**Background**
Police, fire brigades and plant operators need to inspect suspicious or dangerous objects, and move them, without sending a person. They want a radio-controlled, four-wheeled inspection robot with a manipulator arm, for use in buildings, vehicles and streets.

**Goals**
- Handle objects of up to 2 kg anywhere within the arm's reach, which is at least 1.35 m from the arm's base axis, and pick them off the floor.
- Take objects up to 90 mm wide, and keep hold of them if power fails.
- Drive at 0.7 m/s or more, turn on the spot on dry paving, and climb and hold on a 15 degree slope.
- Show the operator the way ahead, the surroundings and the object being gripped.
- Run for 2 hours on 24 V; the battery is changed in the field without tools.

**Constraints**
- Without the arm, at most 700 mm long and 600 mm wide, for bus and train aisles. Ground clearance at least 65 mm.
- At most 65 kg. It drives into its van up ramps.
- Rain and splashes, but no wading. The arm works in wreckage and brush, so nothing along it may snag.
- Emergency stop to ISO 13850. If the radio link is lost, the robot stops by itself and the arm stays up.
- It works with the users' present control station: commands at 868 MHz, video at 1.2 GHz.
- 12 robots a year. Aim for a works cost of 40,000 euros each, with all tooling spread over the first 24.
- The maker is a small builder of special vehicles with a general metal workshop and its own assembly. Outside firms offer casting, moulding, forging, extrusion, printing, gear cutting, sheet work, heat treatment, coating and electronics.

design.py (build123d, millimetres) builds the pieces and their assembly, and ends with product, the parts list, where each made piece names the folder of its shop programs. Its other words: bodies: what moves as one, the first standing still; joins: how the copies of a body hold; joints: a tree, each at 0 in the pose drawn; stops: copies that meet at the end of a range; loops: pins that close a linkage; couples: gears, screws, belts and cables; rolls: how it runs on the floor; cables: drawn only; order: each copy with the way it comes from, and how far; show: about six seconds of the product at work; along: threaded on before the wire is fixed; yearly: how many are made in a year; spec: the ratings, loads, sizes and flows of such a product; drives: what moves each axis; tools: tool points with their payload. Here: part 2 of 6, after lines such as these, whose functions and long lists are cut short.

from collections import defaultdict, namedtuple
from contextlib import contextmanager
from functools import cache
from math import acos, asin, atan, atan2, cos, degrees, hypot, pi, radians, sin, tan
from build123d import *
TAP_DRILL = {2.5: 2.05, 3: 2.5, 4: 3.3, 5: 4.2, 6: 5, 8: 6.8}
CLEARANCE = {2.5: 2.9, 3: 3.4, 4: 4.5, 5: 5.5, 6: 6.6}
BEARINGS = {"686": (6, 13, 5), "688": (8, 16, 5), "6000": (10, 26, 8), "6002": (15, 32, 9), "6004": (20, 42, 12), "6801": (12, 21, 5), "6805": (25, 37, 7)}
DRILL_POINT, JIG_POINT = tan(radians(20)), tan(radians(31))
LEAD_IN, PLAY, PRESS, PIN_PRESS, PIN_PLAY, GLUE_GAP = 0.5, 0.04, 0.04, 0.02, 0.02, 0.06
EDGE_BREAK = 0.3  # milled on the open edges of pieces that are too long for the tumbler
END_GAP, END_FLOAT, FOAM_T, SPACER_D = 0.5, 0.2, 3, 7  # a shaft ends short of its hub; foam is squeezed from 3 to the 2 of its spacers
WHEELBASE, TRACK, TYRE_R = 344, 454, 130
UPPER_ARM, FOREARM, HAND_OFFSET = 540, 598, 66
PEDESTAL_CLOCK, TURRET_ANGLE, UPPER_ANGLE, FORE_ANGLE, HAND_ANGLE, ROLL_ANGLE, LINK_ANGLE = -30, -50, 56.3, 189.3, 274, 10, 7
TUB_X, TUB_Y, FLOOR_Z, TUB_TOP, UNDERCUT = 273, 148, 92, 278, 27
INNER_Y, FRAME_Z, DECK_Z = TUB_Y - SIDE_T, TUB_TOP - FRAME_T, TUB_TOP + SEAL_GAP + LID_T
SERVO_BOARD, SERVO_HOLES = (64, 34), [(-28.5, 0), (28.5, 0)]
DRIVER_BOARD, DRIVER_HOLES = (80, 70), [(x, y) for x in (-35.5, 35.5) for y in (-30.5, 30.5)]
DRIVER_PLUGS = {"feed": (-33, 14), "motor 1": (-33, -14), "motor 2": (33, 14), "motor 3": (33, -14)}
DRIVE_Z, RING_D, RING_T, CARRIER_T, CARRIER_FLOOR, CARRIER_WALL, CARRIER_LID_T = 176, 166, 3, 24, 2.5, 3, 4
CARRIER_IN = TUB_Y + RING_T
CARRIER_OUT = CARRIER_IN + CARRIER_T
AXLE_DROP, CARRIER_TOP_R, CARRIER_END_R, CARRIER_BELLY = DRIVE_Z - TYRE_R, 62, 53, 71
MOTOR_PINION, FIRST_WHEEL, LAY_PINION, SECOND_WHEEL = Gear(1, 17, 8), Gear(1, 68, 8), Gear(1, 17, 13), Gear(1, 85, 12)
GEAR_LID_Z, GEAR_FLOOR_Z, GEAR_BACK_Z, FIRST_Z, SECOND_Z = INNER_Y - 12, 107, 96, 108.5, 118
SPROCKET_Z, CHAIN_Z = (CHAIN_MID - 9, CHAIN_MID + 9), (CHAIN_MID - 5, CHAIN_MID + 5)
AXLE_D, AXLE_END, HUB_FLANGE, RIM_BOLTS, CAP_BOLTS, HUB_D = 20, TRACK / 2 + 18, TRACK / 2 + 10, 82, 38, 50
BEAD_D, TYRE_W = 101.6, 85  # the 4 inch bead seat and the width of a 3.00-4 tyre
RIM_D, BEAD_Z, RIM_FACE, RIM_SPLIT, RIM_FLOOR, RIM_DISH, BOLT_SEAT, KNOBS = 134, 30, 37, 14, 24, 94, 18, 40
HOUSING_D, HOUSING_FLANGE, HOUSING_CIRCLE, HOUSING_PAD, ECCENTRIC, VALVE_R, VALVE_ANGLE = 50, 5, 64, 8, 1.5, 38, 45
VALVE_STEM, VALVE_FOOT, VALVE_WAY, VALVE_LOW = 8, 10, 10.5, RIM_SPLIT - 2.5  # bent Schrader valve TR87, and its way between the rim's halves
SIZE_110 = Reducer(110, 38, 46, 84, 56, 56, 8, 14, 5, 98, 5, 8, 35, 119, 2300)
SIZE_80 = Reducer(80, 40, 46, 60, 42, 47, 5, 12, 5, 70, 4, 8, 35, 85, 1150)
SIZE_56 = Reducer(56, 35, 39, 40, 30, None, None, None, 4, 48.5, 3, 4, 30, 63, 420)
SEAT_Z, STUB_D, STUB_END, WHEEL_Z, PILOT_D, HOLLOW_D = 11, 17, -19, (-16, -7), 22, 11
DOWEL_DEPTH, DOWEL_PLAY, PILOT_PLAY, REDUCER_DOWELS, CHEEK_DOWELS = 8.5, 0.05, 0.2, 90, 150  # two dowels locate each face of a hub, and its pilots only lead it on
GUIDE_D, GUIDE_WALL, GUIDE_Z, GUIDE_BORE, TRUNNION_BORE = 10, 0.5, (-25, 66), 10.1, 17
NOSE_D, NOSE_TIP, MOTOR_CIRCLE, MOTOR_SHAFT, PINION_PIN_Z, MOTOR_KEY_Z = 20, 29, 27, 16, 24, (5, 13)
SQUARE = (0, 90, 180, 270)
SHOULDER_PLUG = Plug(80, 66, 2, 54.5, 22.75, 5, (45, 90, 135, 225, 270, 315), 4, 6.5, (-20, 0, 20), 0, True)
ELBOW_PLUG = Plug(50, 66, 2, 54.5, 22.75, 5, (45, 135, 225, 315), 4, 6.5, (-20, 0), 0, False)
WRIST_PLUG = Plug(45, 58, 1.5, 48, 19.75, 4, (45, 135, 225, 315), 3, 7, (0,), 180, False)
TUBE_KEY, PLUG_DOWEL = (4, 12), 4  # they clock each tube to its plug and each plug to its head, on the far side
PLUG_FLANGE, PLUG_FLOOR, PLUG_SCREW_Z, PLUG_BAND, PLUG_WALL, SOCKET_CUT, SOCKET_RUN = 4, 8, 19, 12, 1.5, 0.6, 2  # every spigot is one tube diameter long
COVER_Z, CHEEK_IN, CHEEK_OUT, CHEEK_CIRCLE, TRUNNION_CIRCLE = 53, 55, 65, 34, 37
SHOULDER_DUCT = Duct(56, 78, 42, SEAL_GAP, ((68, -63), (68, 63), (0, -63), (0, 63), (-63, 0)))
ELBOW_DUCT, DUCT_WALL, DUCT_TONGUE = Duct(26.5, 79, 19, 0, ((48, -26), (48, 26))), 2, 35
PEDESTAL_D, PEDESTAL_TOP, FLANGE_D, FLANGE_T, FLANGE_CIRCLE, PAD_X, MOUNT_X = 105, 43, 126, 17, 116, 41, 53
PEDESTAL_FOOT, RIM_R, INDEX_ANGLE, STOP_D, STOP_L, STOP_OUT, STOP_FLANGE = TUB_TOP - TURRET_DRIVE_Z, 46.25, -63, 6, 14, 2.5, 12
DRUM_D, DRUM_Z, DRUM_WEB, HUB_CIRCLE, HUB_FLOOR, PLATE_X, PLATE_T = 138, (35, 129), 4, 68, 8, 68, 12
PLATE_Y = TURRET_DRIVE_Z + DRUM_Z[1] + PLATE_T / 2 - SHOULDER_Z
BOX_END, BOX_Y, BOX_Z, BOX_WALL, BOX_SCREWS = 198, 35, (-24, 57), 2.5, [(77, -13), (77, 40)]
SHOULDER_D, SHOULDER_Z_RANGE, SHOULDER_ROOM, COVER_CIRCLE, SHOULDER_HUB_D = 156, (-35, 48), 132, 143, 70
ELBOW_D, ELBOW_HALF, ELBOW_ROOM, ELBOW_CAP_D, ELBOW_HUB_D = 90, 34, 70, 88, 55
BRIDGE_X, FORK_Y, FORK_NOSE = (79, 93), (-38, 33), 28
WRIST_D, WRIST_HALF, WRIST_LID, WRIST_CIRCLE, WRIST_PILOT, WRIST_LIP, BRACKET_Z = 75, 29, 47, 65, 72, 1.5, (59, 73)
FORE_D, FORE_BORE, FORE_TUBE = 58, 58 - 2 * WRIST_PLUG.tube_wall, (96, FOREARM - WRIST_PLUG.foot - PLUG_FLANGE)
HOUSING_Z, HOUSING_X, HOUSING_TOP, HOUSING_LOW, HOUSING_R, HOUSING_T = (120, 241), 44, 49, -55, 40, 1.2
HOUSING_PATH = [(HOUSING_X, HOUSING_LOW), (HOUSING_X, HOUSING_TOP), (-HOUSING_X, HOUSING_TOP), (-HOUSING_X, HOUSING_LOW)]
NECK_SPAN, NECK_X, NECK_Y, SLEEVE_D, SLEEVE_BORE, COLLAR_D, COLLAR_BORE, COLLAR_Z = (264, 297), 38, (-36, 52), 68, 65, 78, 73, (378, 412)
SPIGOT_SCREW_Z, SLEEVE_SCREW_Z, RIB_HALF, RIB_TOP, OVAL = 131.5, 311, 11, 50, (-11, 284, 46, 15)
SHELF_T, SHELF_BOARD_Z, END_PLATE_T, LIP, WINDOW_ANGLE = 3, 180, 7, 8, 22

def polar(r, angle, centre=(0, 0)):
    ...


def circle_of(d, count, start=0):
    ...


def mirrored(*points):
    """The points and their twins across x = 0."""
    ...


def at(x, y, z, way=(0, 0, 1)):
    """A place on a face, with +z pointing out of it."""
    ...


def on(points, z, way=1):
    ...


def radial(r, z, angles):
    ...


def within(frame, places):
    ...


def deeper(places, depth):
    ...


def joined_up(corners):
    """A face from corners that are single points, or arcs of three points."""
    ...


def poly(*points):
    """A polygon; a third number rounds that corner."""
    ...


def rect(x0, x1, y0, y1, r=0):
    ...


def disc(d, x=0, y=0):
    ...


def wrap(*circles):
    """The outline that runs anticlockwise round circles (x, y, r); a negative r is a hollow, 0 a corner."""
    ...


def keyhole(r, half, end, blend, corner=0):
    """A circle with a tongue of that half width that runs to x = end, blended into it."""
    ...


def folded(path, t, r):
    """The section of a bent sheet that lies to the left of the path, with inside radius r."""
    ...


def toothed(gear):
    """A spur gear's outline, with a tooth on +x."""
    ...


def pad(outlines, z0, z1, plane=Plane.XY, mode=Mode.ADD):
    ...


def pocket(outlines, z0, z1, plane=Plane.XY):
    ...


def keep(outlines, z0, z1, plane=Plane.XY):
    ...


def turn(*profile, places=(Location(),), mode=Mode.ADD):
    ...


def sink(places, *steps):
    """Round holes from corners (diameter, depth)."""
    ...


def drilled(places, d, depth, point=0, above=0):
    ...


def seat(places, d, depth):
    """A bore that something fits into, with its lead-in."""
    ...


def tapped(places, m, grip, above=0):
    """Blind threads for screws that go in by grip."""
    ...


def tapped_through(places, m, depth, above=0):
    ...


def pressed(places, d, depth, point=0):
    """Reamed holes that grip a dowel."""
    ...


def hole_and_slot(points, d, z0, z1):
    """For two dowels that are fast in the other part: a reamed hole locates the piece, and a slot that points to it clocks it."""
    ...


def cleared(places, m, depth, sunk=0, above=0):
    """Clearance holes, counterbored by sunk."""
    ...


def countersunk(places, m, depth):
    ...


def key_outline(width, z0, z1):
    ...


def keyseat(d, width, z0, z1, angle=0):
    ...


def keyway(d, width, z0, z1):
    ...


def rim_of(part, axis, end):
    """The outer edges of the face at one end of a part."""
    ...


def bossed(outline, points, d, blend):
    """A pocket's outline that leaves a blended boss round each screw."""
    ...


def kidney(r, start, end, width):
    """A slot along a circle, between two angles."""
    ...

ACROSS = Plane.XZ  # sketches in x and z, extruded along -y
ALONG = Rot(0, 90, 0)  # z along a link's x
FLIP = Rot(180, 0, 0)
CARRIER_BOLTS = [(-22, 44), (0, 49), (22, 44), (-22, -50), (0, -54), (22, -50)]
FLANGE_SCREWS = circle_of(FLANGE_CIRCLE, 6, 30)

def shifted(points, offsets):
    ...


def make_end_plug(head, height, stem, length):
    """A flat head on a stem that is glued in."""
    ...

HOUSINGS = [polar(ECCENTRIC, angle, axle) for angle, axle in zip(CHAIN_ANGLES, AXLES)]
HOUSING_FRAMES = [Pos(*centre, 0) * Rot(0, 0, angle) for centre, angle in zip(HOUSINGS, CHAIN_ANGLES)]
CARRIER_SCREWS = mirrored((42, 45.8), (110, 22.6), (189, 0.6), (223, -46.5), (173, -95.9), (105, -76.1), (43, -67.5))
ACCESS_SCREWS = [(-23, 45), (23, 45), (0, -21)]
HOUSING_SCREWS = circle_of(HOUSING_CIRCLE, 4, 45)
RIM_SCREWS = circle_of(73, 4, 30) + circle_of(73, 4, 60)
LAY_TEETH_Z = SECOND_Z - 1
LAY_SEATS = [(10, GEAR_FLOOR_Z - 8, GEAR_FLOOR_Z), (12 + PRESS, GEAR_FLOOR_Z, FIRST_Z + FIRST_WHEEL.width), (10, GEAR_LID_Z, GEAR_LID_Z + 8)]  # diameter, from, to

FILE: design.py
@cache
def make_layshaft(stock=0):
    """The second stage's pinion, cut on its shaft."""
    top = LAY_TEETH_Z + LAY_PINION.width
    (journal, start, _), (wheel_seat, _, collar), (_, _, end) = ((d + stock, *z) for d, *z in LAY_SEATS)
    with BuildPart() as shaft:
        turn((0, start), (journal, start, LEAD_IN), (journal, GEAR_FLOOR_Z), (wheel_seat, GEAR_FLOOR_Z, 0.3), (wheel_seat, collar), (14, collar),
             (14, GEAR_LID_Z), (journal, GEAR_LID_Z), (journal, end, LEAD_IN), (0, end))
        pad(toothed(LAY_PINION), LAY_TEETH_Z, top)
        keyseat(12, 4, FIRST_Z - 0.5, FIRST_Z + 7.5)
    return shaft.part


OUTPUT_KEY_Z = SPROCKET_Z[0] - 2


@cache
def make_output_shaft():
    end = SPROCKET_Z[1] - END_GAP
    with BuildPart() as shaft:
        turn((0, GEAR_FLOOR_Z - 9), (15, GEAR_FLOOR_Z - 9, LEAD_IN), (15, GEAR_FLOOR_Z), (19, GEAR_FLOOR_Z), (19, SECOND_Z), (15, SECOND_Z), (15, end, LEAD_IN), (0, end))
        keyseat(15, 5, SECOND_Z + 1, SECOND_Z + 11)
        keyseat(15, 5, OUTPUT_KEY_Z, OUTPUT_KEY_Z + 16)
        tapped(on([(0, 0)], end), 5, 8.5)
    return shaft.part


@cache
def make_sleeve(bore, outside, length):
    with BuildPart() as sleeve:
        turn((bore, 0), (outside, 0), (outside, length, 0.3), (bore, length))
    return sleeve.part


def make_seal_sleeve():
    return make_sleeve(AXLE_D + 0.05, 25, 9)


def make_bearing_spacer():
    """Takes the hub screw's pull past the balls."""
    return make_sleeve(AXLE_D + 0.05, 25, AXLE_BEARING_Z[1] - AXLE_BEARING_Z[0] - BEARINGS["6004"][2])


@cache
def make_end_washer(d, m):
    """Holds a hub on its shaft's end."""
    with BuildPart() as washer:
        turn((0, 0), (d, 0), (d, 4, LEAD_IN), (0, 4))
        countersunk(on([(0, 0)], 4), m, 4)
    return washer.part


def make_sprocket_washer():
    return make_end_washer(20, 5)


def make_hub_washer():
    return make_end_washer(26, 6)


@cache
def make_carrier_ring():
    step = TUB_Y + RING_T / 2
    with BuildPart() as ring:
        turn((34, INNER_Y + 0.5), (50 - PLAY, INNER_Y + 0.5, LEAD_IN), (50 - PLAY, TUB_Y), (RING_D, TUB_Y), (RING_D, step, LEAD_IN), (RING_D - 14, step), (RING_D - 14, CARRIER_IN, LEAD_IN),
             (44 - PLAY, CARRIER_IN), (44 - PLAY, CARRIER_IN + 2, LEAD_IN), (34, CARRIER_IN + 2))
        cleared(on(CARRIER_BOLTS, CARRIER_IN), 6, RING_T)
    return ring.part


def carrier_outline(inset=0):
    (front, y), (rear, _) = HOUSINGS
    hollow = lambda x: (x, -CARRIER_BELLY - 40, -40 - inset)
    return wrap((rear, y, CARRIER_END_R - inset), (0, 0, CARRIER_TOP_R - inset), (front, y, CARRIER_END_R - inset), hollow(-70), hollow(70))


@cache
def make_carrier_case():
    with BuildPart() as case:
        pad(carrier_outline(), CARRIER_IN, CARRIER_OUT)
        chamfer(rim_of(case, Axis.Z, 0), EDGE_BREAK)
        pocket(bossed(carrier_outline(CARRIER_WALL), CARRIER_SCREWS, 8, 6), CARRIER_IN + CARRIER_FLOOR, CARRIER_OUT)
        pocket(disc(44), CARRIER_IN, CARRIER_OUT)
        cleared(on(CARRIER_BOLTS, CARRIER_IN + CARRIER_FLOOR), 6, CARRIER_FLOOR)
        tapped(on(CARRIER_SCREWS, CARRIER_OUT), 3, 6)
    return case.part


@cache
def make_carrier_lid():
    with BuildPart() as lid:
        pad(carrier_outline(), 0, CARRIER_LID_T)
        chamfer(rim_of(lid, Axis.Z, -1), EDGE_BREAK)
        pad([disc(HOUSING_CIRCLE + 11, *centre) for centre in HOUSINGS], 0, HOUSING_PAD)  # two diameters of thread for the axle housings' screws
        pocket(rect(-17, 17, -15, 38, 8), 0, CARRIER_LID_T)  # for the sprocket's screw, and to oil the chains and feel their slack
        seat(on(HOUSINGS, HOUSING_PAD), HOUSING_D, HOUSING_PAD)
        countersunk(on(CARRIER_SCREWS, CARRIER_LID_T), 3, CARRIER_LID_T)
        tapped_through([seat_frame * hole for seat_frame in HOUSING_FRAMES for hole in on(HOUSING_SCREWS, HOUSING_PAD)], 4, HOUSING_PAD)
        tapped_through(on(ACCESS_SCREWS, CARRIER_LID_T), 3, CARRIER_LID_T)
    return lid.part


@cache
def make_carrier_cover():
    with BuildPart() as cover:
        pad(poly((-30, -27, 26), (30, -27, 26), (30, 52, 6), (-30, 52, 6)), 0, 13)
        chamfer(rim_of(cover, Axis.Z, -1), 1)
        pocket(rect(-18, 18, -15, 40, 8), 0, 10)
        countersunk(on(ACCESS_SCREWS, 13), 3, 13)
    return cover.part


AXLE_BEARING_Z = (CARRIER_OUT, CARRIER_OUT + 24)
SLEEVE_AT = AXLE_BEARING_Z[1] + 12
HUB_AT, HUB_END = SLEEVE_AT + 9, TRACK / 2 + RIM_FLOOR


@cache
def make_axle_housing():
    """Its bore is off centre: turned on by one screw hole after another, it takes up 6 mm of its chain's slack."""
    (inner, outer), face, end = AXLE_BEARING_Z, CARRIER_OUT + HOUSING_PAD, HUB_AT - 1
    flange, bore = HOUSING_CIRCLE + 11, [(-ECCENTRIC, 0)]
    with BuildPart() as housing:
        turn((0, inner), (HOUSING_D - PLAY, inner, LEAD_IN), (HOUSING_D - PLAY, face), (flange, face), (flange, face + HOUSING_FLANGE, LEAD_IN), (HOUSING_D, face + HOUSING_FLANGE), (HOUSING_D, end, 1), (0, end))
        seat(on(bore, inner, -1), 42, 12)
        seat(on(bore, end), 42, end - outer)
        pocket(disc(37, *bore[0]), inner, end)
        cleared(on(circle_of(HOUSING_CIRCLE, 12, 15), face + HOUSING_FLANGE), 4, HOUSING_FLANGE)
    return housing.part


@cache
def make_axle():
    (start, collar), end = SPROCKET_Z, AXLE_END - END_GAP
    with BuildPart() as axle:
        turn((0, start), (AXLE_D, start, LEAD_IN), (AXLE_D, collar), (25, collar), (25, CARRIER_OUT), (AXLE_D, CARRIER_OUT), (AXLE_D, end, LEAD_IN), (0, end))
        keyseat(AXLE_D, 6, start + 1.5, start + 15.5)
        keyseat(AXLE_D, 6, HUB_AT + 2, HUB_AT + 22)
        tapped(on([(0, 0)], end), 6, 12)
        drilled(on([(0, 0)], start, -1), 9, 60, point=DRILL_POINT)
    return axle.part


@cache
def make_wheel_hub():
    with BuildPart() as hub:
        turn((AXLE_D, HUB_AT, LEAD_IN), (36, HUB_AT, 1), (36, HUB_FLANGE - 8), (RIM_DISH, HUB_FLANGE - 8, LEAD_IN), (RIM_DISH, HUB_FLANGE, LEAD_IN), (HUB_D, HUB_FLANGE),
             (HUB_D, HUB_END, LEAD_IN), (28, HUB_END), (28, AXLE_END), (AXLE_D, AXLE_END))
        keyway(AXLE_D, 6, HUB_AT, AXLE_END)
        tapped_through(on(circle_of(RIM_BOLTS, 4), HUB_FLANGE), 6, 8)
        drilled(on(RIM_SCREWS, HUB_FLANGE), 16, 8)  # room for the heads of the rim's own screws
        tapped(on(circle_of(CAP_BOLTS, 4, 30), HUB_END), 3, 7)
    return hub.part


@cache
def make_hub_cap():
    with BuildPart() as cap:
        turn((0, 0), (HUB_D, 0), (HUB_D, 3, LEAD_IN), (0, 3))
        cleared(on(circle_of(CAP_BOLTS, 4, 30) + circle_of(CAP_BOLTS, 4, 60), 3), 3, 3)
    return cap.part


def bead_seat(side):
    """The profile that a tyre's bead lies on, from the heel to the flange's edge."""
    return (BEAD_D, side * BEAD_Z, 2), (BEAD_D + 12, side * BEAD_Z), (RIM_D, side * (BEAD_Z + 3))


def valve_way():
    """Each half of the rim has its share of the groove for the valve's stem and foot."""
    pocket(wrap(*((*polar(r, VALVE_ANGLE), VALVE_WAY / 2) for r in (VALVE_R, BEAD_D / 2 + 4))), VALVE_LOW, VALVE_LOW + VALVE_WAY)


@cache
def make_outer_rim():
    with BuildPart() as rim:
        turn((HUB_D + 0.2, RIM_SPLIT, LEAD_IN), (BEAD_D, RIM_SPLIT, 1), *bead_seat(1), (RIM_D, RIM_FACE, 1.5), (105, RIM_FACE), (RIM_DISH, BEAD_Z), (RIM_DISH, RIM_FLOOR), (HUB_D + 0.2, RIM_FLOOR))
        cleared(on(circle_of(RIM_BOLTS, 4), RIM_FLOOR), 6, RIM_FLOOR - RIM_SPLIT, sunk=RIM_FLOOR - BOLT_SEAT)
        tapped(on(RIM_SCREWS, RIM_SPLIT, -1), 4, 6)
        drilled(on([polar(VALVE_R, VALVE_ANGLE)], RIM_FLOOR), VALVE_WAY, RIM_FLOOR - RIM_SPLIT)
        valve_way()
    return rim.part


@cache
def make_inner_rim():
    """Eight screws of their own hold it to the outer half, so that a wheel comes off with air in it."""
    floor, bore, back = HUB_FLANGE - TRACK / 2, RIM_DISH + 2, -BEAD_Z - 6
    with BuildPart() as rim:
        turn((HUB_D + 0.2, RIM_SPLIT), (BEAD_D, RIM_SPLIT, 1), *bead_seat(-1), (RIM_D, back, LEAD_IN), (bore, back, 3), (bore, floor), (HUB_D + 0.2, floor, LEAD_IN))
        cleared(on(circle_of(RIM_BOLTS, 4), RIM_SPLIT), 6, RIM_SPLIT - floor)
        cleared(on(RIM_SCREWS, RIM_SPLIT), 4, RIM_SPLIT - floor)
        valve_way()
    return rim.part


# ================================================================ what the four arm joints share
MOTOR_SCREWS = circle_of(MOTOR_CIRCLE, 4, 22.5)
CHEEK_SCREWS = circle_of(CHEEK_CIRCLE, 6, 30)
TRUNNION_SCREWS = circle_of(TRUNNION_CIRCLE, 4, 45)
SENSOR_SCREWS = [(-24, -5), (-24, 5)]
IDLE_FLOOR = 9 - COVER_Z


def case_screws(size):
    return circle_of(size.case_circle, size.case_count, 180 / size.case_count)


def out_screws(size):
    return circle_of(size.out_circle, 6)


def out_dowels(size, start):
    return circle_of(size.dowel_circle, 2, start)


def dowel_sockets(size, places, depth, point=0):
    """Reamed holes with play and a lead-in, for dowels that are fast in the other part."""
    d = size.dowel_d + DOWEL_PLAY
    sink(places, (d + 0.6, 0), (d, 0.3), (d, depth), *[(0, depth + d / 2 * point)] * bool(point))


def cheek_sockets(size):
    dowel_sockets(size, on(out_dowels(size, CHEEK_DOWELS), CHEEK_IN, -1), size.dowel_l - DOWEL_DEPTH + 0.6, DRILL_POINT)


def plug_screws(plug):
    return [polar(plug.screw_r, angle) for angle in plug.screw_angles]


def plug_dowel(plug):
    return [polar(plug.screw_r, 180)]


def plug_end(plug):
    return plug.foot + PLUG_FLANGE + plug.tube_d


def side_screws(plug, r):
    """Three round the tube's mouth, where its key takes the fourth's place. A plug that comes out has two more, which draw the spigot's far end tight."""
    far = [] if plug.bonded else [plug.key_angle - 45, plug.key_angle + 45]
    return radial(r, plug.foot + PLUG_SCREW_Z, [angle for angle in SQUARE if angle != plug.key_angle]) + radial(r, plug_end(plug) - PLUG_BAND / 2, far)


def plug_leads(plug):
    return [polar(plug.screw_r, angle) for angle in plug.cable_angles]


def reducer_seat(size, top, web, web_hole):
    """The reducer's bore, its floor with the screws' threads, and the opening for the bevel wheel."""
    seat(on([(0, 0)], top), size.d, top - SEAT_Z)
    pocket(disc(web_hole), SEAT_Z - web, SEAT_Z)
    if web > 10:
        tapped(on(case_screws(size), SEAT_Z), size.case_m, size.case_screw - size.case_end + SEAT_Z)
    else:
        tapped_through(on(case_screws(size), SEAT_Z), size.case_m, web)


def tube_foot(plug):
    """The holes in a joint head's foot: the motor nose's seat, the plug's threads and dowel, and the cable way."""
    seat(within(ALONG, on([(0, 0)], plug.foot)), NOSE_D, plug.foot - 5)
    tapped(within(ALONG, on(plug_screws(plug), plug.foot)), plug.screw_m, 8)
    pressed(within(ALONG, on(plug_dowel(plug), plug.foot)), PLUG_DOWEL, 6.5, JIG_POINT)
    drilled(within(ALONG, on(plug_leads(plug), plug.foot)), plug.cable_d, 24)


def motor_nose(foot, face, frame=Location()):
    """The nose that carries the pinion's bearing, and the motor's pilot and screw holes behind it."""
    turn((0, NOSE_TIP), (NOSE_D - PLAY, NOSE_TIP, LEAD_IN), (NOSE_D - PLAY, foot), (0, foot), places=[frame])
    sink(within(frame, on([(0, 0)], face)), (20.7, 0), (20.1, 0.3), (20.1, 2.5), (14, 2.5), (14, face - NOSE_TIP))
    sink(within(frame, on([(0, 0)], NOSE_TIP, -1)), (16.6, 0), (16, 0.3), (16, 5))
    cleared(within(frame, on(MOTOR_SCREWS, foot, -1)), 3, face - foot, sunk=3.5)


def tube_socket(z, way, plug):
    """A drawn tube's end, bored true for its plug and notched for the plug's key."""
    (width, length), bore, depth = TUBE_KEY, plug.tube_d - 2 * plug.tube_wall, plug.tube_d + SOCKET_RUN
    sink(on([(0, 0)], z, way), (bore + SOCKET_CUT + 0.6, 0), (bore + SOCKET_CUT, 0.3), (bore + SOCKET_CUT, depth), (bore - SOCKET_CUT, depth + SOCKET_CUT))
    pocket(key_outline(width + 0.02, *sorted((z + way * width, z - way * (length + 1.2)))), bore / 2 - 1, bore, Plane.YZ.rotated((0, 0, plug.key_angle)))


def spigot_d(plug):
    """Each spigot is turned to suit the measured bore of its tube."""
    return plug.tube_d - 2 * plug.tube_wall + SOCKET_CUT - (GLUE_GAP if plug.bonded else PLAY)


def spigot_end(plug, screw_z, end):
    """A spigot's profile beyond its first screws: a thin skirt where it is bonded, a waist and a second band where it is screwed."""
    d, band = spigot_d(plug), screw_z + PLUG_BAND / 2
    skirt, waist = round(d - 2 * PLUG_WALL, 1), plug.bore + 2 * PLUG_WALL
    if plug.bonded:
        return (d, end, LEAD_IN), (skirt, end), (skirt, band + 2), (plug.bore, band)
    return (d, band), (waist, band), (waist, end - PLUG_BAND), (d, end - PLUG_BAND), (d, end, 1), (plug.bore, end)


@cache
def make_plug(plug):
    """Closes a tube, bolts it to the joint head and carries the motor."""
    foot, spigot, key_z = plug.foot, spigot_d(plug), plug.foot + PLUG_FLANGE + 1
    with BuildPart() as part:
        turn((0, foot), (plug.tube_d, foot), (plug.tube_d, foot + PLUG_FLANGE, LEAD_IN), (spigot, foot + PLUG_FLANGE), *spigot_end(plug, foot + PLUG_SCREW_Z, plug_end(plug)),
             (plug.bore, foot + PLUG_FLOOR), (0, foot + PLUG_FLOOR))
        motor_nose(foot, foot + PLUG_FLOOR)
        cleared(on(plug_screws(plug), foot + PLUG_FLOOR), plug.screw_m, PLUG_FLOOR)
        drilled(on(plug_leads(plug), foot + PLUG_FLOOR), plug.cable_d, PLUG_FLOOR)
        drilled(on(plug_dowel(plug), foot + PLUG_FLOOR), PLUG_DOWEL + PIN_PLAY, PLUG_FLOOR)
        tapped_through(side_screws(plug, spigot / 2), plug.side_m, 6)
        keyseat(spigot, TUBE_KEY[0], key_z, key_z + TUBE_KEY[1], plug.key_angle)
    return part.part


def make_shoulder_plug():
    return make_plug(SHOULDER_PLUG)


def make_elbow_plug():
    return make_plug(ELBOW_PLUG)


def make_wrist_plug():
    return make_plug(WRIST_PLUG)


@cache
def make_pinion_shaft(face):
    """Its own bearing locates it and the pinned bevel pinion; the gearmotor's keyed shaft floats in the slotted socket."""
    socket = face - MOTOR_SHAFT - 1
    with BuildPart() as shaft:
        turn((0, 14), (8, 14, LEAD_IN), (8, NOSE_TIP + 5), (10, NOSE_TIP + 5), (10, socket - 1), (13, socket - 1, 0.3), (13, face - 3, 0.3), (0, face - 3))
        sink(on([(0, 0)], face - 3), (8.6, 0), (8, 0.3), (8, face - 3 - socket), (0, face - 3 - socket + 4 * DRILL_POINT))
        pocket(key_outline(3 + PIN_PLAY, face - MOTOR_KEY_Z[1] - 1, face), 0, 7, Plane.YZ)
        pressed(radial(6.5, PINION_PIN_Z, [0]), 3, 13)
    return shaft.part


def make_shoulder_pinion_shaft():
    return make_pinion_shaft(SHOULDER_PLUG.foot + PLUG_FLOOR)


def make_elbow_pinion_shaft():
    return make_pinion_shaft(ELBOW_PLUG.foot + PLUG_FLOOR)


def make_short_pinion_shaft():
    return make_pinion_shaft(MOUNT_X)


@cache
def make_trunnion():
    """The hollow idle pivot, which the cables pass with their plugs on."""
    with BuildPart() as trunnion:
        turn((TRUNNION_BORE, -CHEEK_OUT - 4, 1.5), (46, -CHEEK_OUT - 4, LEAD_IN), (46, -CHEEK_OUT), (28 - PLAY, -CHEEK_OUT), (28 - PLAY, -COVER_Z), (25, -COVER_Z),
             (25, IDLE_FLOOR + 1, LEAD_IN), (20, IDLE_FLOOR + 1), (20, IDLE_FLOOR + 6, 0.3), (TRUNNION_BORE, IDLE_FLOOR + 6, 0.8))
        cleared(on(TRUNNION_SCREWS, -CHEEK_OUT), 4, 4)
    return trunnion.part


def idle_holes(duct):
    """What a far cheek has for the trunnion and the duct; the duct runs along +x."""
    seat(on([(0, 0)], -CHEEK_OUT, -1), 28, CHEEK_OUT - CHEEK_IN)
    tapped_through(on(TRUNNION_SCREWS, -CHEEK_IN), 4, CHEEK_OUT - CHEEK_IN)
    tapped(on(duct.ears, -CHEEK_OUT, -1), 3, 5.5)


def duct_ears(duct):
    return [wrap((x, y, 5), (0.8 * x, 0.5 * y, 5)) for x, y in duct.ears]


def duct_shell(duct, outline, flange):
    """A cover for a far cheek, from its outline at an inset."""
    pad(outline(0), 0, duct.height)
    fillet(edges().group_by(Axis.Z)[-1], 3)
    pad([outline(-flange), *duct_ears(duct)], 0, 3)
    pocket(outline(DUCT_WALL), 0, duct.height - DUCT_WALL)
    cleared(on(duct.ears, 3), 3, 3)


def shoulder_duct_outline(inset):
    """Its tongue reaches down between the cheek's screws, over the cable way."""
    r, end, half, foot = SHOULDER_DUCT.r - inset, SHOULDER_DUCT.length - inset, DUCT_TONGUE - inset, PLATE_T / 2 - PLATE_Y - 0.5 - max(inset, 0)
    side = [[(end, -r)], [(end, -half)], [(foot, -half)]]
    return joined_up([[polar(r, a) for a in (90, 180, 270)], *side, *([(x, -y)] for (x, y), in reversed(side))])


@cache
def make_shoulder_duct():
    """Five screws open it, and lay bare the boards of shoulder and elbow and the plug of every lead that enters the arm."""
    with BuildPart() as cover:
        duct_shell(SHOULDER_DUCT, shoulder_duct_outline, 2.5)
    return cover.part

@cache
def make_duct_gasket():
    """Open only at its lowest point, where the duct drains and breathes."""
    with BuildPart() as gasket:
        pad([shoulder_duct_outline(-2.5), *duct_ears(SHOULDER_DUCT)], 0, FOAM_T)
        pocket([shoulder_duct_outline(DUCT_WALL), rect(SHOULDER_DUCT.length, 100, DUCT_WALL - DUCT_TONGUE, DUCT_TONGUE - DUCT_WALL)], 0, FOAM_T)
        drilled(on(SHOULDER_DUCT.ears, FOAM_T), SPACER_D, FOAM_T)
    return gasket.part


@cache
def make_elbow_duct():
    """Covers the forearm's plug."""
    with BuildPart() as cover:
        duct_shell(ELBOW_DUCT, lambda inset: wrap((0, 0, ELBOW_DUCT.r - inset), (ELBOW_DUCT.length, 0, 13 - inset)), 0)
    return cover.part


@cache
def make_output_hub(size, d):
    """Joins a reducer's output to the near cheek; the cheek's threads also jack it off the reducer."""
    inner, outer, thick = PILOT_D - PILOT_PLAY, 20 - PILOT_PLAY, CHEEK_IN - size.face
    with BuildPart() as hub:
        turn((12, size.face - 2), (inner, size.face - 2, 0.3), (inner, size.face), (d, size.face), (d, CHEEK_IN, LEAD_IN), (outer, CHEEK_IN), (outer, CHEEK_IN + 4, LEAD_IN), (12, CHEEK_IN + 4))
        cleared(on(out_screws(size), CHEEK_IN), size.out_m, thick, sunk=size.out_m + 0.5)
        tapped_through(on(CHEEK_SCREWS, CHEEK_IN), 5, thick)
        dowel_sockets(size, on(out_dowels(size, REDUCER_DOWELS), size.face, -1), thick)
        pressed(on(out_dowels(size, CHEEK_DOWELS), CHEEK_IN), size.dowel_d, thick)
    return hub.part


def make_shoulder_hub():
    return make_output_hub(SIZE_110, SHOULDER_HUB_D)


def make_elbow_hub():
    return make_output_hub(SIZE_80, ELBOW_HUB_D)


@cache
def make_guide_tube():
    """Keeps the cables off the turning bore of a reducer's input shaft; in the turret it stands above the hub's floor, so that no water runs down it."""
    with BuildPart() as tube:
        pad(disc(GUIDE_D), *GUIDE_Z)
        pocket(disc(GUIDE_D - 2 * GUIDE_WALL), *GUIDE_Z)
    return tube.part


# ================================================================ turret
MOUNT_SCREWS = [(y * 22.5, z) for y in (-1, 1) for z in (4, -14)]
MOUNT_LEAD = (22.5, -5)
STOP_ANGLE = 180
INDEX_PLUG = radial(PEDESTAL_D / 2, -16, [INDEX_ANGLE])
FOOT_SCREWS, FOOT_DOWELS, PULL_DOWEL = (-50, 0, 50), (-40, 40), (5, 20)
GROOVE, GROOVE_H, GLAND_W, GLAND_Y = 14, 9, 22, (46, 58)  # the cable way under the turret plate, and the grommet that shuts it
GLAND_LEADS = {"elbow": (-7.5, 3.5), "video": (-2.5, 2.5), "forearm": (2.5, 3.5), "shoulder": (7.5, 3.5)}  # place and diameter
CHEEK_BOARDS = {"shoulder": (43, 36.5), "elbow": (43, -36.5)}
UNDER_SCREWS = [at(x * 58, PLATE_Y - PLATE_T / 2, (CHEEK_IN + CHEEK_OUT) / 2, (0, -1, 0)) for x in (-1, 1)]


def facing_x(points, x):
    return [at(x, y, z, (1, 0, 0)) for y, z in points]


@cache
def make_pedestal():
    foot, flange, band = PEDESTAL_FOOT, PEDESTAL_FOOT + FLANGE_T, DRUM_Z[0] - 9
    with BuildPart() as pedestal:
        turn((92, foot - 3), (97.8, foot - 3, LEAD_IN), (97.8, foot), (FLANGE_D, foot), (FLANGE_D, flange, LEAD_IN), (PEDESTAL_D, flange),
             (PEDESTAL_D, band), (PEDESTAL_D + 0.8, band), (PEDESTAL_D + 0.8, DRUM_Z[0] - 1), (PEDESTAL_D, DRUM_Z[0] - 1), (PEDESTAL_D, PEDESTAL_TOP, 1), (0, PEDESTAL_TOP), (0, -29), (92, -29))
        reducer_seat(SIZE_80, PEDESTAL_TOP, 40, 56)
        pocket(kidney(38, 68, 268, 16), -29, -4)
        pocket(rect(-40, 40, BOX_Z[0] - 0.5, 24), PAD_X, PEDESTAL_D, Plane.YZ)
        seat(facing_x([(0, 0)], PAD_X), NOSE_D, 20)
        tapped(facing_x(MOUNT_SCREWS, PAD_X), 4, 8)
        drilled(facing_x([MOUNT_LEAD], PAD_X), 6.5, 34)
        cleared(on(FLANGE_SCREWS, flange), 6, FLANGE_T)
        drilled(radial(FLANGE_D / 2, flange - 5.5, (-48, -132)), 6.5, 6, point=JIG_POINT)  # spanner holes
        pressed(on([polar(RIM_R, STOP_ANGLE)], PEDESTAL_TOP), STOP_D, STOP_L - STOP_OUT, DRILL_POINT)
        drilled(on([polar(RIM_R, INDEX_ANGLE)], PEDESTAL_TOP), 6.5, 61, point=DRILL_POINT)
        drilled(INDEX_PLUG, TAP_DRILL[4], 27)
        tapped_through(INDEX_PLUG, 4, 6)
    return pedestal.part


BOX_HOLES = [at(x, y * BOX_Y, z, (0, y, 0)) for x, z in BOX_SCREWS for y in (-1, 1)] + on([(BOX_SCREWS[0][0], y * 20) for y in (-1, 1)], BOX_Z[1])


@cache
def make_motor_mount():
    """Its roof and its upright wall close the motor box where that is cut away for the drum."""
    side, top = BOX_Y - BOX_WALL - 0.1, BOX_Z[1] - BOX_WALL - 0.1
    with BuildPart() as mount:
        pad(poly((PAD_X, BOX_Z[0]), (MOUNT_X, BOX_Z[0]), (MOUNT_X, -19), (82, -19), (82, top), (72, top), (72, 23), (PAD_X, 23)), -side, side, ACROSS)
        keep(rect(-side, side, -40, top, 2.5), PAD_X, 82, Plane.YZ)
        pocket(rect(-27, 27, -30, 21, 4), MOUNT_X, 82, Plane.YZ)
        pocket(rect(-27, 27, 0, top - 6, 4), 74, 82, Plane.YZ)
        motor_nose(PAD_X, MOUNT_X, ALONG)
        cleared(facing_x(MOUNT_SCREWS, MOUNT_X), 4, MOUNT_X - PAD_X)
        drilled(facing_x([MOUNT_LEAD], MOUNT_X), 6.5, MOUNT_X - PAD_X)
        tapped_through(BOX_HOLES, 3, 9)
    return mount.part


@cache
def make_motor_box():
    with BuildPart() as box:
        pad(rect(-BOX_Y, BOX_Y, *BOX_Z, 5), MOUNT_X, BOX_END, Plane.YZ)
        fillet(rim_of(box, Axis.X, -1), 4)
        pocket(rect(BOX_WALL - BOX_Y, BOX_Y - BOX_WALL, BOX_Z[0] + BOX_WALL, BOX_Z[1] - BOX_WALL, 2), MOUNT_X, BOX_END - BOX_WALL, Plane.YZ)
        pocket(poly((0, 24), (71, 24, 3), (71, 70), (0, 70)), -BOX_Y, BOX_Y, ACROSS)
        cleared(BOX_HOLES, 3, BOX_WALL)
        drilled(on([(BOX_END - 8, 0), (MOUNT_X + 8, 0)], BOX_Z[0], -1), 3, BOX_WALL)  # drains
    return box.part


HUB_TOP, HUB_SCREWS = DRUM_Z[1] - DRUM_WEB, circle_of(HUB_CIRCLE, 8, 22.5)
HUB_PIN = polar(RIM_R, STOP_ANGLE + PEDESTAL_CLOCK + 180)


@cache
def make_turret_hub():
    """Carries the arm from the reducer's output up through the drum, and the stop pin on a lug."""
    face, floor, d = SIZE_80.face, SIZE_80.face + HUB_FLOOR, 76
    with BuildPart() as hub:
        turn((GUIDE_BORE, face - 2), (PILOT_D - PILOT_PLAY, face - 2, 0.3), (PILOT_D - PILOT_PLAY, face), (d, face), (d, HUB_TOP, LEAD_IN), (60, HUB_TOP, LEAD_IN), (60, floor), (GUIDE_BORE, floor, 0.3))
        pad(wrap((0, 0, d / 2), (*HUB_PIN, 7)) - disc(d - 2), face, face + STOP_FLANGE)
        cleared(on(out_screws(SIZE_80), floor), SIZE_80.out_m, HUB_FLOOR)
        tapped(on(HUB_SCREWS, HUB_TOP), 5, 9.5)
        dowel_sockets(SIZE_80, on(out_dowels(SIZE_80, REDUCER_DOWELS), face, -1), HUB_FLOOR)
        tapped_through(on(out_dowels(SIZE_80, CHEEK_DOWELS), floor), 5, HUB_FLOOR)  # jacking threads
        pressed(on([HUB_PIN], face + STOP_FLANGE), STOP_D, STOP_FLANGE)
    return hub.part


@cache
def make_turret_drum():
    low, high = DRUM_Z
    with BuildPart() as drum:
        turn((130, low, LEAD_IN), (DRUM_D, low, LEAD_IN), (DRUM_D, high, LEAD_IN), (30, high), (30, HUB_TOP), (76.1, HUB_TOP), (76.1, HUB_TOP - 1, 0.3), (130, HUB_TOP - 1))
        cleared(on(HUB_SCREWS, high), 5, DRUM_WEB)
    return drum.part


@cache
def make_turret_plate():
    edge = lambda xs, side: [at(x, side * CHEEK_IN, PLATE_T / 2, (0, side, 0)) for x in xs]
    with BuildPart() as plate:
        pad(rect(-PLATE_X, PLATE_X, -CHEEK_IN, CHEEK_IN), 0, PLATE_T)
        pocket([wrap((0, 0, GROOVE / 2), (0, 70, GROOVE / 2)), rect(-GLAND_W / 2, GLAND_W / 2, GLAND_Y[0] - 5, 70, 4)], 0, GROOVE_H)
        pocket([rect(x * 41, x * 60, -30, 30, 8) for x in (-1, 1)] + [disc(50)], 0, GROOVE_H)
        cleared(on(HUB_SCREWS, PLATE_T), 5, PLATE_T, sunk=5.5)
        tapped(edge(FOOT_SCREWS, -1) + edge(FOOT_SCREWS[::2], 1), 6, 10)
        pressed(edge(FOOT_DOWELS, -1) + edge(FOOT_DOWELS, 1), 5, 11, DRILL_POINT)
    return plate.part


@cache
def make_near_cheek():
    foot, thick = PLATE_Y - PLATE_T / 2, CHEEK_OUT - CHEEK_IN
    with BuildPart() as cheek:
        pad(wrap((PLATE_X - 2, foot, 0), (PLATE_X - 2, foot + 20, 0), (0, 0, 37), (2 - PLATE_X, foot + 20, 0), (2 - PLATE_X, foot, 0)), CHEEK_IN, CHEEK_OUT)
        chamfer(rim_of(cheek, Axis.Z, -1), 1)
        seat(on([(0, 0)], CHEEK_IN, -1), 20, thick)
        pocket(poly(*mirrored((48, foot + 20, 8), (30, -40, 8))), CHEEK_IN, CHEEK_OUT - 4)
        cleared(on(CHEEK_SCREWS, CHEEK_OUT), 5, thick)
        cheek_sockets(SIZE_110)
        cleared(on([(x, PLATE_Y) for x in FOOT_SCREWS], CHEEK_OUT), 6, thick)
        hole_and_slot([(x, PLATE_Y) for x in FOOT_DOWELS], PULL_DOWEL[0], CHEEK_IN, CHEEK_OUT)
        tapped(UNDER_SCREWS, 3, 6)
    return cheek.part


@cache
def make_far_cheek():
    """Drawn with +x pointing down to its foot. The turret plate's edge covers all round its cable way."""
    foot, thick = PLATE_T / 2 - PLATE_Y, CHEEK_OUT - CHEEK_IN
    with BuildPart() as cheek:
        pad(wrap((foot, -PLATE_X, 0), (foot, PLATE_X, 0), (0, 0, PLATE_X)), -CHEEK_OUT, -CHEEK_IN)
        idle_holes(SHOULDER_DUCT)
        pocket([rect(22, 65, -46, 46, 8), kidney(41, 100, 260, 30)], 3 - CHEEK_OUT, -CHEEK_IN)
        pocket(rect(foot - GROOVE_H, foot + 10, -GLAND_W / 2, GLAND_W / 2, 2.2), -CHEEK_OUT, -CHEEK_IN)
        tapped(on(shifted(SERVO_HOLES, CHEEK_BOARDS.values()), -CHEEK_OUT, -1), 3, 5.5)
        cleared(on([(-PLATE_Y, y) for y in FOOT_SCREWS[::2]], -CHEEK_IN), 6, thick)
        hole_and_slot([(-PLATE_Y, y) for y in FOOT_DOWELS], PULL_DOWEL[0], -CHEEK_OUT, -CHEEK_IN)
    return cheek.part


def make_elbow_centre():
    return make_end_plug(25, 2, 20 - GLUE_GAP, 5)


# ================================================================ upper arm
COVER_SCREWS, BACK_SCREWS, ELBOW_CAP_SCREWS = circle_of(COVER_CIRCLE, 6), circle_of(COVER_CIRCLE + 1, 6, 30), circle_of(80, 4, 45)
DRUM_FLOOR = SEAT_Z - 10


@cache
def make_shoulder_drum():
    far, near = SHOULDER_Z_RANGE
    with BuildPart() as drum:
        pad(keyhole(SHOULDER_D / 2, 35, SHOULDER_PLUG.foot, 9, 3), far, near)
        seat(on([(0, 0)], far, -1), SHOULDER_ROOM, DRUM_FLOOR - far)
        reducer_seat(SIZE_110, near, 10, 44)
        pocket(kidney(28, 60, 300, 28), DRUM_FLOOR, SEAT_Z)
        pocket([wrap((*polar(67.5, a - 14), 7.5), (*polar(67.5, a + 14), 7.5)) for a in (90, 150, 210, 270)], 5, near)
        pocket([wrap((*polar(65, a - 14), 9), (*polar(65, a + 14), 9)) for a in (60, 120, 180, 240, 300)], far, DRUM_FLOOR)
        tube_foot(SHOULDER_PLUG)
        tapped(on(COVER_SCREWS, near), 5, 8.5)
        tapped(on(BACK_SCREWS, far, -1), 4, 8)
    return drum.part


@cache
def make_shoulder_cover():
    near = SHOULDER_Z_RANGE[1]
    with BuildPart() as cover:
        turn((78, near - 1.5, 0.3), (110 - PLAY, near - 1.5, LEAD_IN), (110 - PLAY, near), (SHOULDER_D, near), (SHOULDER_D, COVER_Z, 1), (72, COVER_Z), (72, near + 4), (78, near + 4))
        cleared(on(COVER_SCREWS, COVER_Z), 5, COVER_Z - near, sunk=1.2)
    return cover.part


def idle_bore():
    """The profile of the 6805 bearing's seat in a far cover, from inside out."""
    return (33, IDLE_FLOOR), (33, 7 - COVER_Z), (37, 7 - COVER_Z), (37, -COVER_Z, LEAD_IN)


@cache
def make_shoulder_back():
    far = SHOULDER_Z_RANGE[0]
    with BuildPart() as cover:
        turn(*idle_bore(), (64, -COVER_Z), (SHOULDER_ROOM, far - 4), (SHOULDER_D, far - 4, 1), (SHOULDER_D, far), (SHOULDER_ROOM - PLAY, far), (SHOULDER_ROOM - PLAY, far + 2, LEAD_IN),
             (126, far + 2), (126, far - 1), (84, IDLE_FLOOR))
        cleared(on(BACK_SCREWS, far), 4, 4)
        tapped(on(SENSOR_SCREWS, IDLE_FLOOR), 2.5, 4)
    return cover.part


UPPER_TUBE = (SHOULDER_PLUG.foot + PLUG_FLANGE, UPPER_ARM - ELBOW_PLUG.foot - PLUG_FLANGE)
UPPER_SCREWS = side_screws(SHOULDER_PLUG, SHOULDER_PLUG.tube_d / 2) + within(Pos(0, 0, UPPER_ARM) * FLIP, side_screws(ELBOW_PLUG, ELBOW_PLUG.tube_d / 2))


@cache
def make_upper_tube():
    d, wall = SHOULDER_PLUG.tube_d, SHOULDER_PLUG.tube_wall
    with BuildPart() as tube:
        pad(disc(d), *UPPER_TUBE)
        pocket(disc(d - 2 * wall), *UPPER_TUBE)
        for z, way in zip(UPPER_TUBE, (-1, 1)):
            tube_socket(z, way, SHOULDER_PLUG)
        cleared(UPPER_SCREWS, 4, 2 * wall)
    return tube.part


def head_outline(d, foot, half):
    return wrap((0, 0, d / 2), (foot - 4, 4 - half, 4), (foot - 4, half - 4, 4))


@cache
def make_elbow_head():
    with BuildPart() as head:
        pad(head_outline(ELBOW_D, ELBOW_PLUG.foot, 40), -ELBOW_HALF, ELBOW_HALF)
        chamfer(rim_of(head, Axis.Z, -1), 0.8)
        seat(on([(0, 0)], -ELBOW_HALF, -1), ELBOW_ROOM, ELBOW_HALF + SEAT_Z - 14)
        reducer_seat(SIZE_80, ELBOW_HALF, 14, 56)
        pocket([kidney(40, a - 31, a + 31, 6) for a in SQUARE[1:]], -ELBOW_HALF, -6)
        pocket([disc(14, 40.5, y * 31.5) for y in (-1, 1)], -ELBOW_HALF, ELBOW_HALF - 4)
        tube_foot(ELBOW_PLUG)
        tapped(on(ELBOW_CAP_SCREWS, -ELBOW_HALF, -1), 4, 6)
    return head.part


@cache
def make_elbow_cap():
    """Pressed onto the reducer's case; holds the output seal."""
    with BuildPart() as cap:
        bore = SIZE_80.d - 0.09
        turn((bore, ELBOW_HALF, LEAD_IN), (ELBOW_CAP_D, ELBOW_HALF), (ELBOW_CAP_D, COVER_Z, 1.5), (57, COVER_Z), (57, 52), (63, 52), (63, 47, 0.3), (bore, 47))
    return cap.part


@cache
def make_elbow_back():
    with BuildPart() as cap:
        turn(*idle_bore(), (ELBOW_ROOM, -COVER_Z, 2), (ELBOW_ROOM, -ELBOW_HALF - 4), (ELBOW_CAP_D, -ELBOW_HALF - 4, LEAD_IN), (ELBOW_CAP_D, -ELBOW_HALF), (ELBOW_ROOM - PLAY, -ELBOW_HALF),
             (ELBOW_ROOM - PLAY, 2 - ELBOW_HALF, LEAD_IN), (64, 2 - ELBOW_HALF), (64, IDLE_FLOOR))
        cleared(on(ELBOW_CAP_SCREWS, -ELBOW_HALF), 4, 4)
        tapped(on(SENSOR_SCREWS, IDLE_FLOOR), 2.5, 4)
    return cap.part


# ================================================================ forearm
BRIDGE_MID = sum(BRIDGE_X) / 2
BRIDGE_SCREWS, SPIGOT_SCREWS = [(BRIDGE_MID, -27), (BRIDGE_MID, 23)], circle_of(36, 4, 45)
SPIGOT_DOWEL, SPIGOT_KEY_Z, FORK_PLUG = [(18, 0)], FORE_TUBE[0] + 1, WRIST_PLUG._replace(bonded=True)
HOUSING_STATIONS = (HOUSING_Z[0] + END_PLATE_T / 2, HOUSING_Z[1] - LIP / 2)
HOUSING_SIDE_SCREWS = [at(x * HOUSING_X, y, HOUSING_STATIONS[1], (x, 0, 0)) for x in (-1, 1) for y in (6, -32)]
HOUSING_TOP_SCREWS = [at(0, HOUSING_TOP, z, (0, 1, 0)) for z in HOUSING_STATIONS]
SHELF_SCREWS = [at(x, HOUSING_LOW, z, (0, -1, 0)) for x in (-24, 24) for z in HOUSING_STATIONS]
SLEEVE_ANGLES, COLLAR_ANGLES, COLLAR_STATIONS = (0, 180, 270), (30, 150, 240, 300), (386, 403)
RIB_SCREWS = [at(0, RIB_TOP, z, (0, 1, 0)) for z in (322, 360)]
FRONT_SCREWS, COLLAR_STOP = within(Pos(0, 0, FOREARM) * FLIP, side_screws(WRIST_PLUG, FORE_D / 2)), radial(FORE_D / 2, COLLAR_Z[1] + 4, [0])
WINDOWS = [p for x, y in DRIVER_PLUGS.values() for p in radial(FORE_D / 2, SHELF_BOARD_Z - y, [-WINDOW_ANGLE if x > 0 else 180 + WINDOW_ANGLE])]


def fork_outline():
    return wrap((BRIDGE_X[1], FORK_Y[0], 0), (BRIDGE_X[1], FORK_Y[1], 0), (20, FORK_Y[1] - 10, 10), (0, 0, FORK_NOSE), (22, FORK_Y[0] + 10, 10))


def collar_screws(r):
    return [p for z in COLLAR_STATIONS for p in radial(r, z, COLLAR_ANGLES)]


@cache
def make_elbow_fork():
    """The near cheek and the bridge, from one block."""
    thick = CHEEK_OUT - CHEEK_IN
    with BuildPart() as fork:
        pad(fork_outline(), -CHEEK_IN, CHEEK_OUT)
        chamfer(rim_of(fork, Axis.Z, -1), 2.5)
        keep(poly((-FORK_NOSE - 1, CHEEK_IN), (BRIDGE_X[0], CHEEK_IN, 9), (BRIDGE_X[0], -CHEEK_IN), (BRIDGE_X[1], -CHEEK_IN), (BRIDGE_X[1], CHEEK_OUT, 5), (-FORK_NOSE - 1, CHEEK_OUT)), -50, 50, ACROSS)
        pocket([rect(25, 82, FORK_Y[1] - 12, FORK_Y[1] + 9, 3), rect(25, 82, FORK_Y[0] - 9, FORK_Y[0] + 6, 3)], CHEEK_OUT - 1, CHEEK_OUT)
        pocket(rect(BRIDGE_X[0] - 9, BRIDGE_X[1] - 4, -24, 24, 4), 6 - FORK_Y[1], -FORK_Y[1], ACROSS)  # room for the upper arm
        seat(on([(0, 0)], CHEEK_OUT), 20, thick)
        cheek_sockets(SIZE_80)
        sink(on(CHEEK_SCREWS, CHEEK_OUT), (9, 0), (9, 5), (CLEARANCE[5], 5), (CLEARANCE[5], thick))
        drilled(on([polar(CHEEK_CIRCLE / 2, 60)], CHEEK_OUT), 3.4, thick)
        seat(within(ALONG, on([(0, 0)], BRIDGE_X[1])), 26, 11.5)
        tapped_through(within(ALONG, on(SPIGOT_SCREWS, BRIDGE_X[1])), 5, BRIDGE_X[1] - BRIDGE_X[0])
        pressed(within(ALONG, on([(-x, y) for x, y in SPIGOT_DOWEL], BRIDGE_X[1])), PLUG_DOWEL, 6.5, JIG_POINT)
        drilled(on([(BRIDGE_MID, 0)], -CHEEK_IN, -1), 9, CHEEK_IN - 8)  # cable way
        tapped(on(BRIDGE_SCREWS, -CHEEK_IN, -1), 6, 15)
    return fork.part


@cache
def make_fork_cheek():
    with BuildPart() as cheek:
        pad(fork_outline(), -CHEEK_OUT, -CHEEK_IN)
        idle_holes(ELBOW_DUCT)
        pocket(rect(23, 68, -20, 20, 6), 2.5 - CHEEK_OUT, -CHEEK_IN)
        pocket(wrap((BRIDGE_MID - 10, 0, 4.5), (BRIDGE_MID, 0, 4.5)), -CHEEK_OUT, -CHEEK_IN)
        cleared(on(BRIDGE_SCREWS, -CHEEK_IN), 6, CHEEK_OUT - CHEEK_IN)
    return cheek.part


@cache
def make_fork_spigot():
    foot, d = BRIDGE_X[1], spigot_d(FORK_PLUG)
    with BuildPart() as spigot:
        turn((21, foot - 2, 1), (26 - PLAY, foot - 2, 0.3), (26 - PLAY, foot), (FORE_D, foot), (FORE_D, FORE_TUBE[0], LEAD_IN), (d, FORE_TUBE[0]),
             *spigot_end(FORK_PLUG, SPIGOT_SCREW_Z, FORE_TUBE[0] + FORE_D), (FORK_PLUG.bore, foot + 8), (21, foot + 8))
        cleared(on(SPIGOT_SCREWS, foot + 8), 5, 8)
        drilled(on(SPIGOT_DOWEL, foot + 8), PLUG_DOWEL + PIN_PLAY, 8)
        tapped_through(radial(d / 2, SPIGOT_SCREW_Z, SQUARE), 4, 6)
        keyseat(d, TUBE_KEY[0], SPIGOT_KEY_Z, SPIGOT_KEY_Z + TUBE_KEY[1], FORK_PLUG.key_angle)
    return spigot.part


@cache
def make_forearm_tube():
    """One length from the elbow to the wrist, which carries all the load; housing, block, sleeve and collar are covers on it."""
    r = FORE_D / 2
    with BuildPart() as tube:
        pad(disc(FORE_D), *FORE_TUBE)
        pocket(disc(FORE_BORE), *FORE_TUBE)
        for z, way in zip(FORE_TUBE, (-1, 1)):
            tube_socket(z, way, WRIST_PLUG)
        cleared(radial(r, SPIGOT_SCREW_Z, SQUARE), 4, 5)
        cleared(FRONT_SCREWS + radial(r, SLEEVE_SCREW_Z, SLEEVE_ANGLES), 3, 5)
        tapped_through(COLLAR_STOP, 3, 5)
        drilled(WINDOWS, 8, 8)
    return tube.part


def housing_outline(inset=0):
    """What the forearm cover and its shelf leave inside them."""
    x, low, top, r = HOUSING_X - HOUSING_T - inset, HOUSING_LOW + SHELF_T + inset, HOUSING_TOP - HOUSING_T - inset, HOUSING_R - HOUSING_T - inset + 0.2
    return poly((-x, low, 3.5 * inset), (x, low, 3.5 * inset), (x, top, r), (-x, top, r))


def housing_room(*holes):
    """The hollow in an end of the housing, with a boss for each of these screws."""
    return bossed(housing_outline(2), [(hole.position.X, hole.position.Y) for hole in holes], 8, 6.5)


@cache
def make_forearm_block():
    """A shell, bonded onto the tube, that closes the housing and carries the sleeve."""
    start, (neck, end), (y, z), spigot = HOUSING_Z[1], NECK_SPAN, OVAL[:2], SLEEVE_SCREW_Z + 4
    holes = deeper([*HOUSING_SIDE_SCREWS, HOUSING_TOP_SCREWS[1]], HOUSING_T) + deeper(SHELF_SCREWS[1::2], SHELF_T)
    room = housing_room(*holes)
    with BuildPart() as block:
        pad(housing_outline(), start - LIP, start)
        pad(poly(*mirrored((HOUSING_X, HOUSING_LOW - 1, 4), (HOUSING_X, NECK_Y[1], HOUSING_R))), start, neck)
        pad(poly(*mirrored((NECK_X, NECK_Y[0], 3), (NECK_X, NECK_Y[1], NECK_X - 3))), neck, end)
        pad(disc(SLEEVE_BORE - 0.1), end, spigot)
        chamfer(rim_of(block, Axis.Z, -1), LEAD_IN)
        seat(on([(0, 0)], spigot), FORE_D + 0.1, spigot - end + 2)
        pocket(room, start - LIP, neck - 2)
        pocket(poly(*mirrored((NECK_X - 2.5, NECK_Y[0] + 2, 7), (NECK_X - 2.5, HOUSING_TOP - 5.5, NECK_X - 5))), neck - 2, end - 2)
        pocket(oval_outline(0.1, y, z), NECK_X - 1, NECK_X, Plane.YZ)
        tapped_through(holes + radial(SLEEVE_BORE / 2, SLEEVE_SCREW_Z, SLEEVE_ANGLES), 3, 5)
    return block.part


def oval_outline(grow=0, x=0, y=0):
    """A four-arc oval along x."""
    a, b, tip = OVAL[2] / 2, OVAL[3] / 2, 3.5
    c = a - tip
    side = (c * c + b * b - tip * tip) / (2 * (b - tip))
    angle = degrees(atan2(side - b, c))
    arcs = [((c, 0), tip, (-angle, 0, angle)), ((0, b - side), side, (angle, 90, 180 - angle))]
    return joined_up([[polar(r + grow, t + half, (x + s * u, y + s * v)) for t in turns] for s, half in ((1, 0), (-1, 180)) for (u, v), r, turns in arcs])


@cache
def make_block_cap():
    with BuildPart() as cap:
        pad(oval_outline(), 0, 2)
    return cap.part


@cache
def make_end_plate():
    start, end = HOUSING_Z[0], HOUSING_Z[0] + END_PLATE_T
    holes = deeper(HOUSING_TOP_SCREWS[:1], HOUSING_T) + deeper(SHELF_SCREWS[::2], SHELF_T)
    room = housing_room(*holes)
    with BuildPart() as plate:
        pad(housing_outline(), start, end)
        pocket(room, start + 2, end)
        seat(on([(0, 0)], start + 2), FORE_D + 0.2, 2)
        tapped_through(holes, 3, 5)
    return plate.part


SHELF = Pos(0, HOUSING_LOW, 0) * Rot(-90, 0, 0)
SHELF_BOARD = SHELF * Pos(0, -SHELF_BOARD_Z, SHELF_T)


@cache
def make_board_shelf():
    """The forearm housing's floor, which carries the driver board of the wrist, the roll and the jaws."""
    half = HOUSING_X - HOUSING_T - 0.2
    with BuildPart() as shelf:
        pad(rect(-half, half, 0.2 - HOUSING_Z[1], -HOUSING_Z[0], 1), 0, SHELF_T)
        cleared(within(SHELF.inverse(), SHELF_SCREWS), 3, SHELF_T)
        tapped_through(on(shifted(DRIVER_HOLES, [(0, -SHELF_BOARD_Z)]), SHELF_T), 3, SHELF_T)
    return shelf.part


@cache
def make_forearm_cover():
    with BuildPart() as cover:
        pad(folded(HOUSING_PATH, HOUSING_T, HOUSING_R - HOUSING_T), HOUSING_Z[0], HOUSING_Z[1] - 0.2)
        cleared(HOUSING_SIDE_SCREWS + HOUSING_TOP_SCREWS, 3, HOUSING_T + 0.5)
    return cover.part


@cache
def make_forearm_sleeve():
    """Thin, but for two bands that take the collar's screws."""
    start, end, band, (first, second) = NECK_SPAN[1], COLLAR_Z[1] - 2, COLLAR_BORE - 0.1, COLLAR_STATIONS
    with BuildPart() as sleeve:
        turn((SLEEVE_BORE, start, LEAD_IN), (SLEEVE_D, start), (SLEEVE_D, COLLAR_Z[0]), (band, COLLAR_Z[0]), (band, first + 4), (SLEEVE_D, first + 4), (SLEEVE_D, second - 4), (band, second - 4),
             (band, end, LEAD_IN), (SLEEVE_BORE, end, LEAD_IN))
        cleared(radial(SLEEVE_D / 2, SLEEVE_SCREW_Z, SLEEVE_ANGLES), 3, 4)
        tapped_through(collar_screws(band / 2), 3, 6)
        tapped_through(deeper(RIB_SCREWS, RIB_TOP - SLEEVE_D / 2), 2.5, 4)
    return sleeve.part


@cache
def make_sleeve_rib():
    """A channel whose edges stand on the sleeve."""
    inside = RIB_HALF - 2
    with BuildPart() as rib:
        pad(poly(*mirrored((RIB_HALF, (SLEEVE_D**2 / 4 - inside**2) ** 0.5), (RIB_HALF, RIB_TOP, 4))), NECK_SPAN[1], COLLAR_Z[0])
        pocket(rect(-inside, inside, 0, RIB_TOP - 2.5), NECK_SPAN[1], COLLAR_Z[0])
        cleared(RIB_SCREWS, 2.5, 3, sunk=1)
    return rib.part


@cache
def make_forearm_collar():
    start, end = COLLAR_Z
    with BuildPart() as collar:
        pad(Rot(0, 0, 90) * keyhole(COLLAR_D / 2, 13, RIB_TOP + 1, 6, 3), start, end)
        pocket(poly((COLLAR_D / 2 + 0.5, end), (RIB_TOP + 2, end - 17), (RIB_TOP + 2, end)), -20, 20, Plane.YZ)
        seat(on([(0, 0)], start, -1), COLLAR_BORE, end - start - 2)
        pocket(disc(FORE_D + 0.2), start, end)
        countersunk(collar_screws(COLLAR_D / 2), 3, 5)
    return collar.part


# ================================================================ wrist
LID_RING, SLEEVE_RING, WRIST_EARS = circle_of(WRIST_CIRCLE, 3, -14), circle_of(WRIST_CIRCLE, 3, 60), [(37, -19.5), (37, 19.5)]
CAP_SCREWS = [(0, -14), (0, 14)]


@cache
def make_wrist_head():
    """A shell with a web for the reducer."""
    near, far, web = -WRIST_HALF, WRIST_HALF, 8
    room = bossed(poly((NOSE_TIP, -40), (NOSE_TIP, 40), (-40, 40), (-40, -40)) & disc(WRIST_PILOT - 2), LID_RING[1:], 8, 4.5)
    with BuildPart() as head:
        pad(head_outline(WRIST_D, WRIST_PLUG.foot, 36), near, far)
        seat(on([(0, 0)], near, -1) + on([(0, 0)], far), WRIST_PILOT, WRIST_LIP)
        pocket(room, near, SEAT_Z - web)
        reducer_seat(SIZE_56, far - WRIST_LIP, web, 40)
        pocket([kidney(32.5, a - 46, a + 46, 5) for a in (120, 240)], far - 22, far)
        pocket([disc(12, 37, y * 28) for y in (-1, 1)], near + 3, far)
        tube_foot(WRIST_PLUG)
        tapped(on(LID_RING, near + WRIST_LIP, -1) + on(SLEEVE_RING, far - WRIST_LIP), 3, 6)
    return head.part


def wrist_cup(side, end):
    """The profile of a cup on one face of the wrist head, from its bore round the pilot to its outer edge."""
    lip, face = side * (WRIST_HALF - WRIST_LIP + 0.2), side * WRIST_HALF
    return (WRIST_PILOT - 2.5, lip), (WRIST_PILOT - PLAY, lip, 0.3), (WRIST_PILOT - PLAY, face), (WRIST_D, face), (WRIST_D, side * end, 1)


@cache
def make_wrist_lid():
    floor = 2.5 - WRIST_LID
    with BuildPart() as lid:
        turn(*wrist_cup(-1, WRIST_LID), (0, -WRIST_LID), (0, floor), (WRIST_PILOT - 2.5, floor))
        countersunk(on(LID_RING, -WRIST_LID, -1), 3, 2.5)
    return lid.part


@cache
def make_wrist_sleeve():
    """Covers the reducer and holds the output seal."""
    end = BRACKET_Z[0] - 2
    with BuildPart() as sleeve:
        turn(*wrist_cup(1, end), (42, end), (42, end - 1), (47, end - 1), (47, end - 5, 0.3), (WRIST_PILOT - 2.5, end - 5))
        countersunk(on(SLEEVE_RING, end), 3, 5)
    return sleeve.part
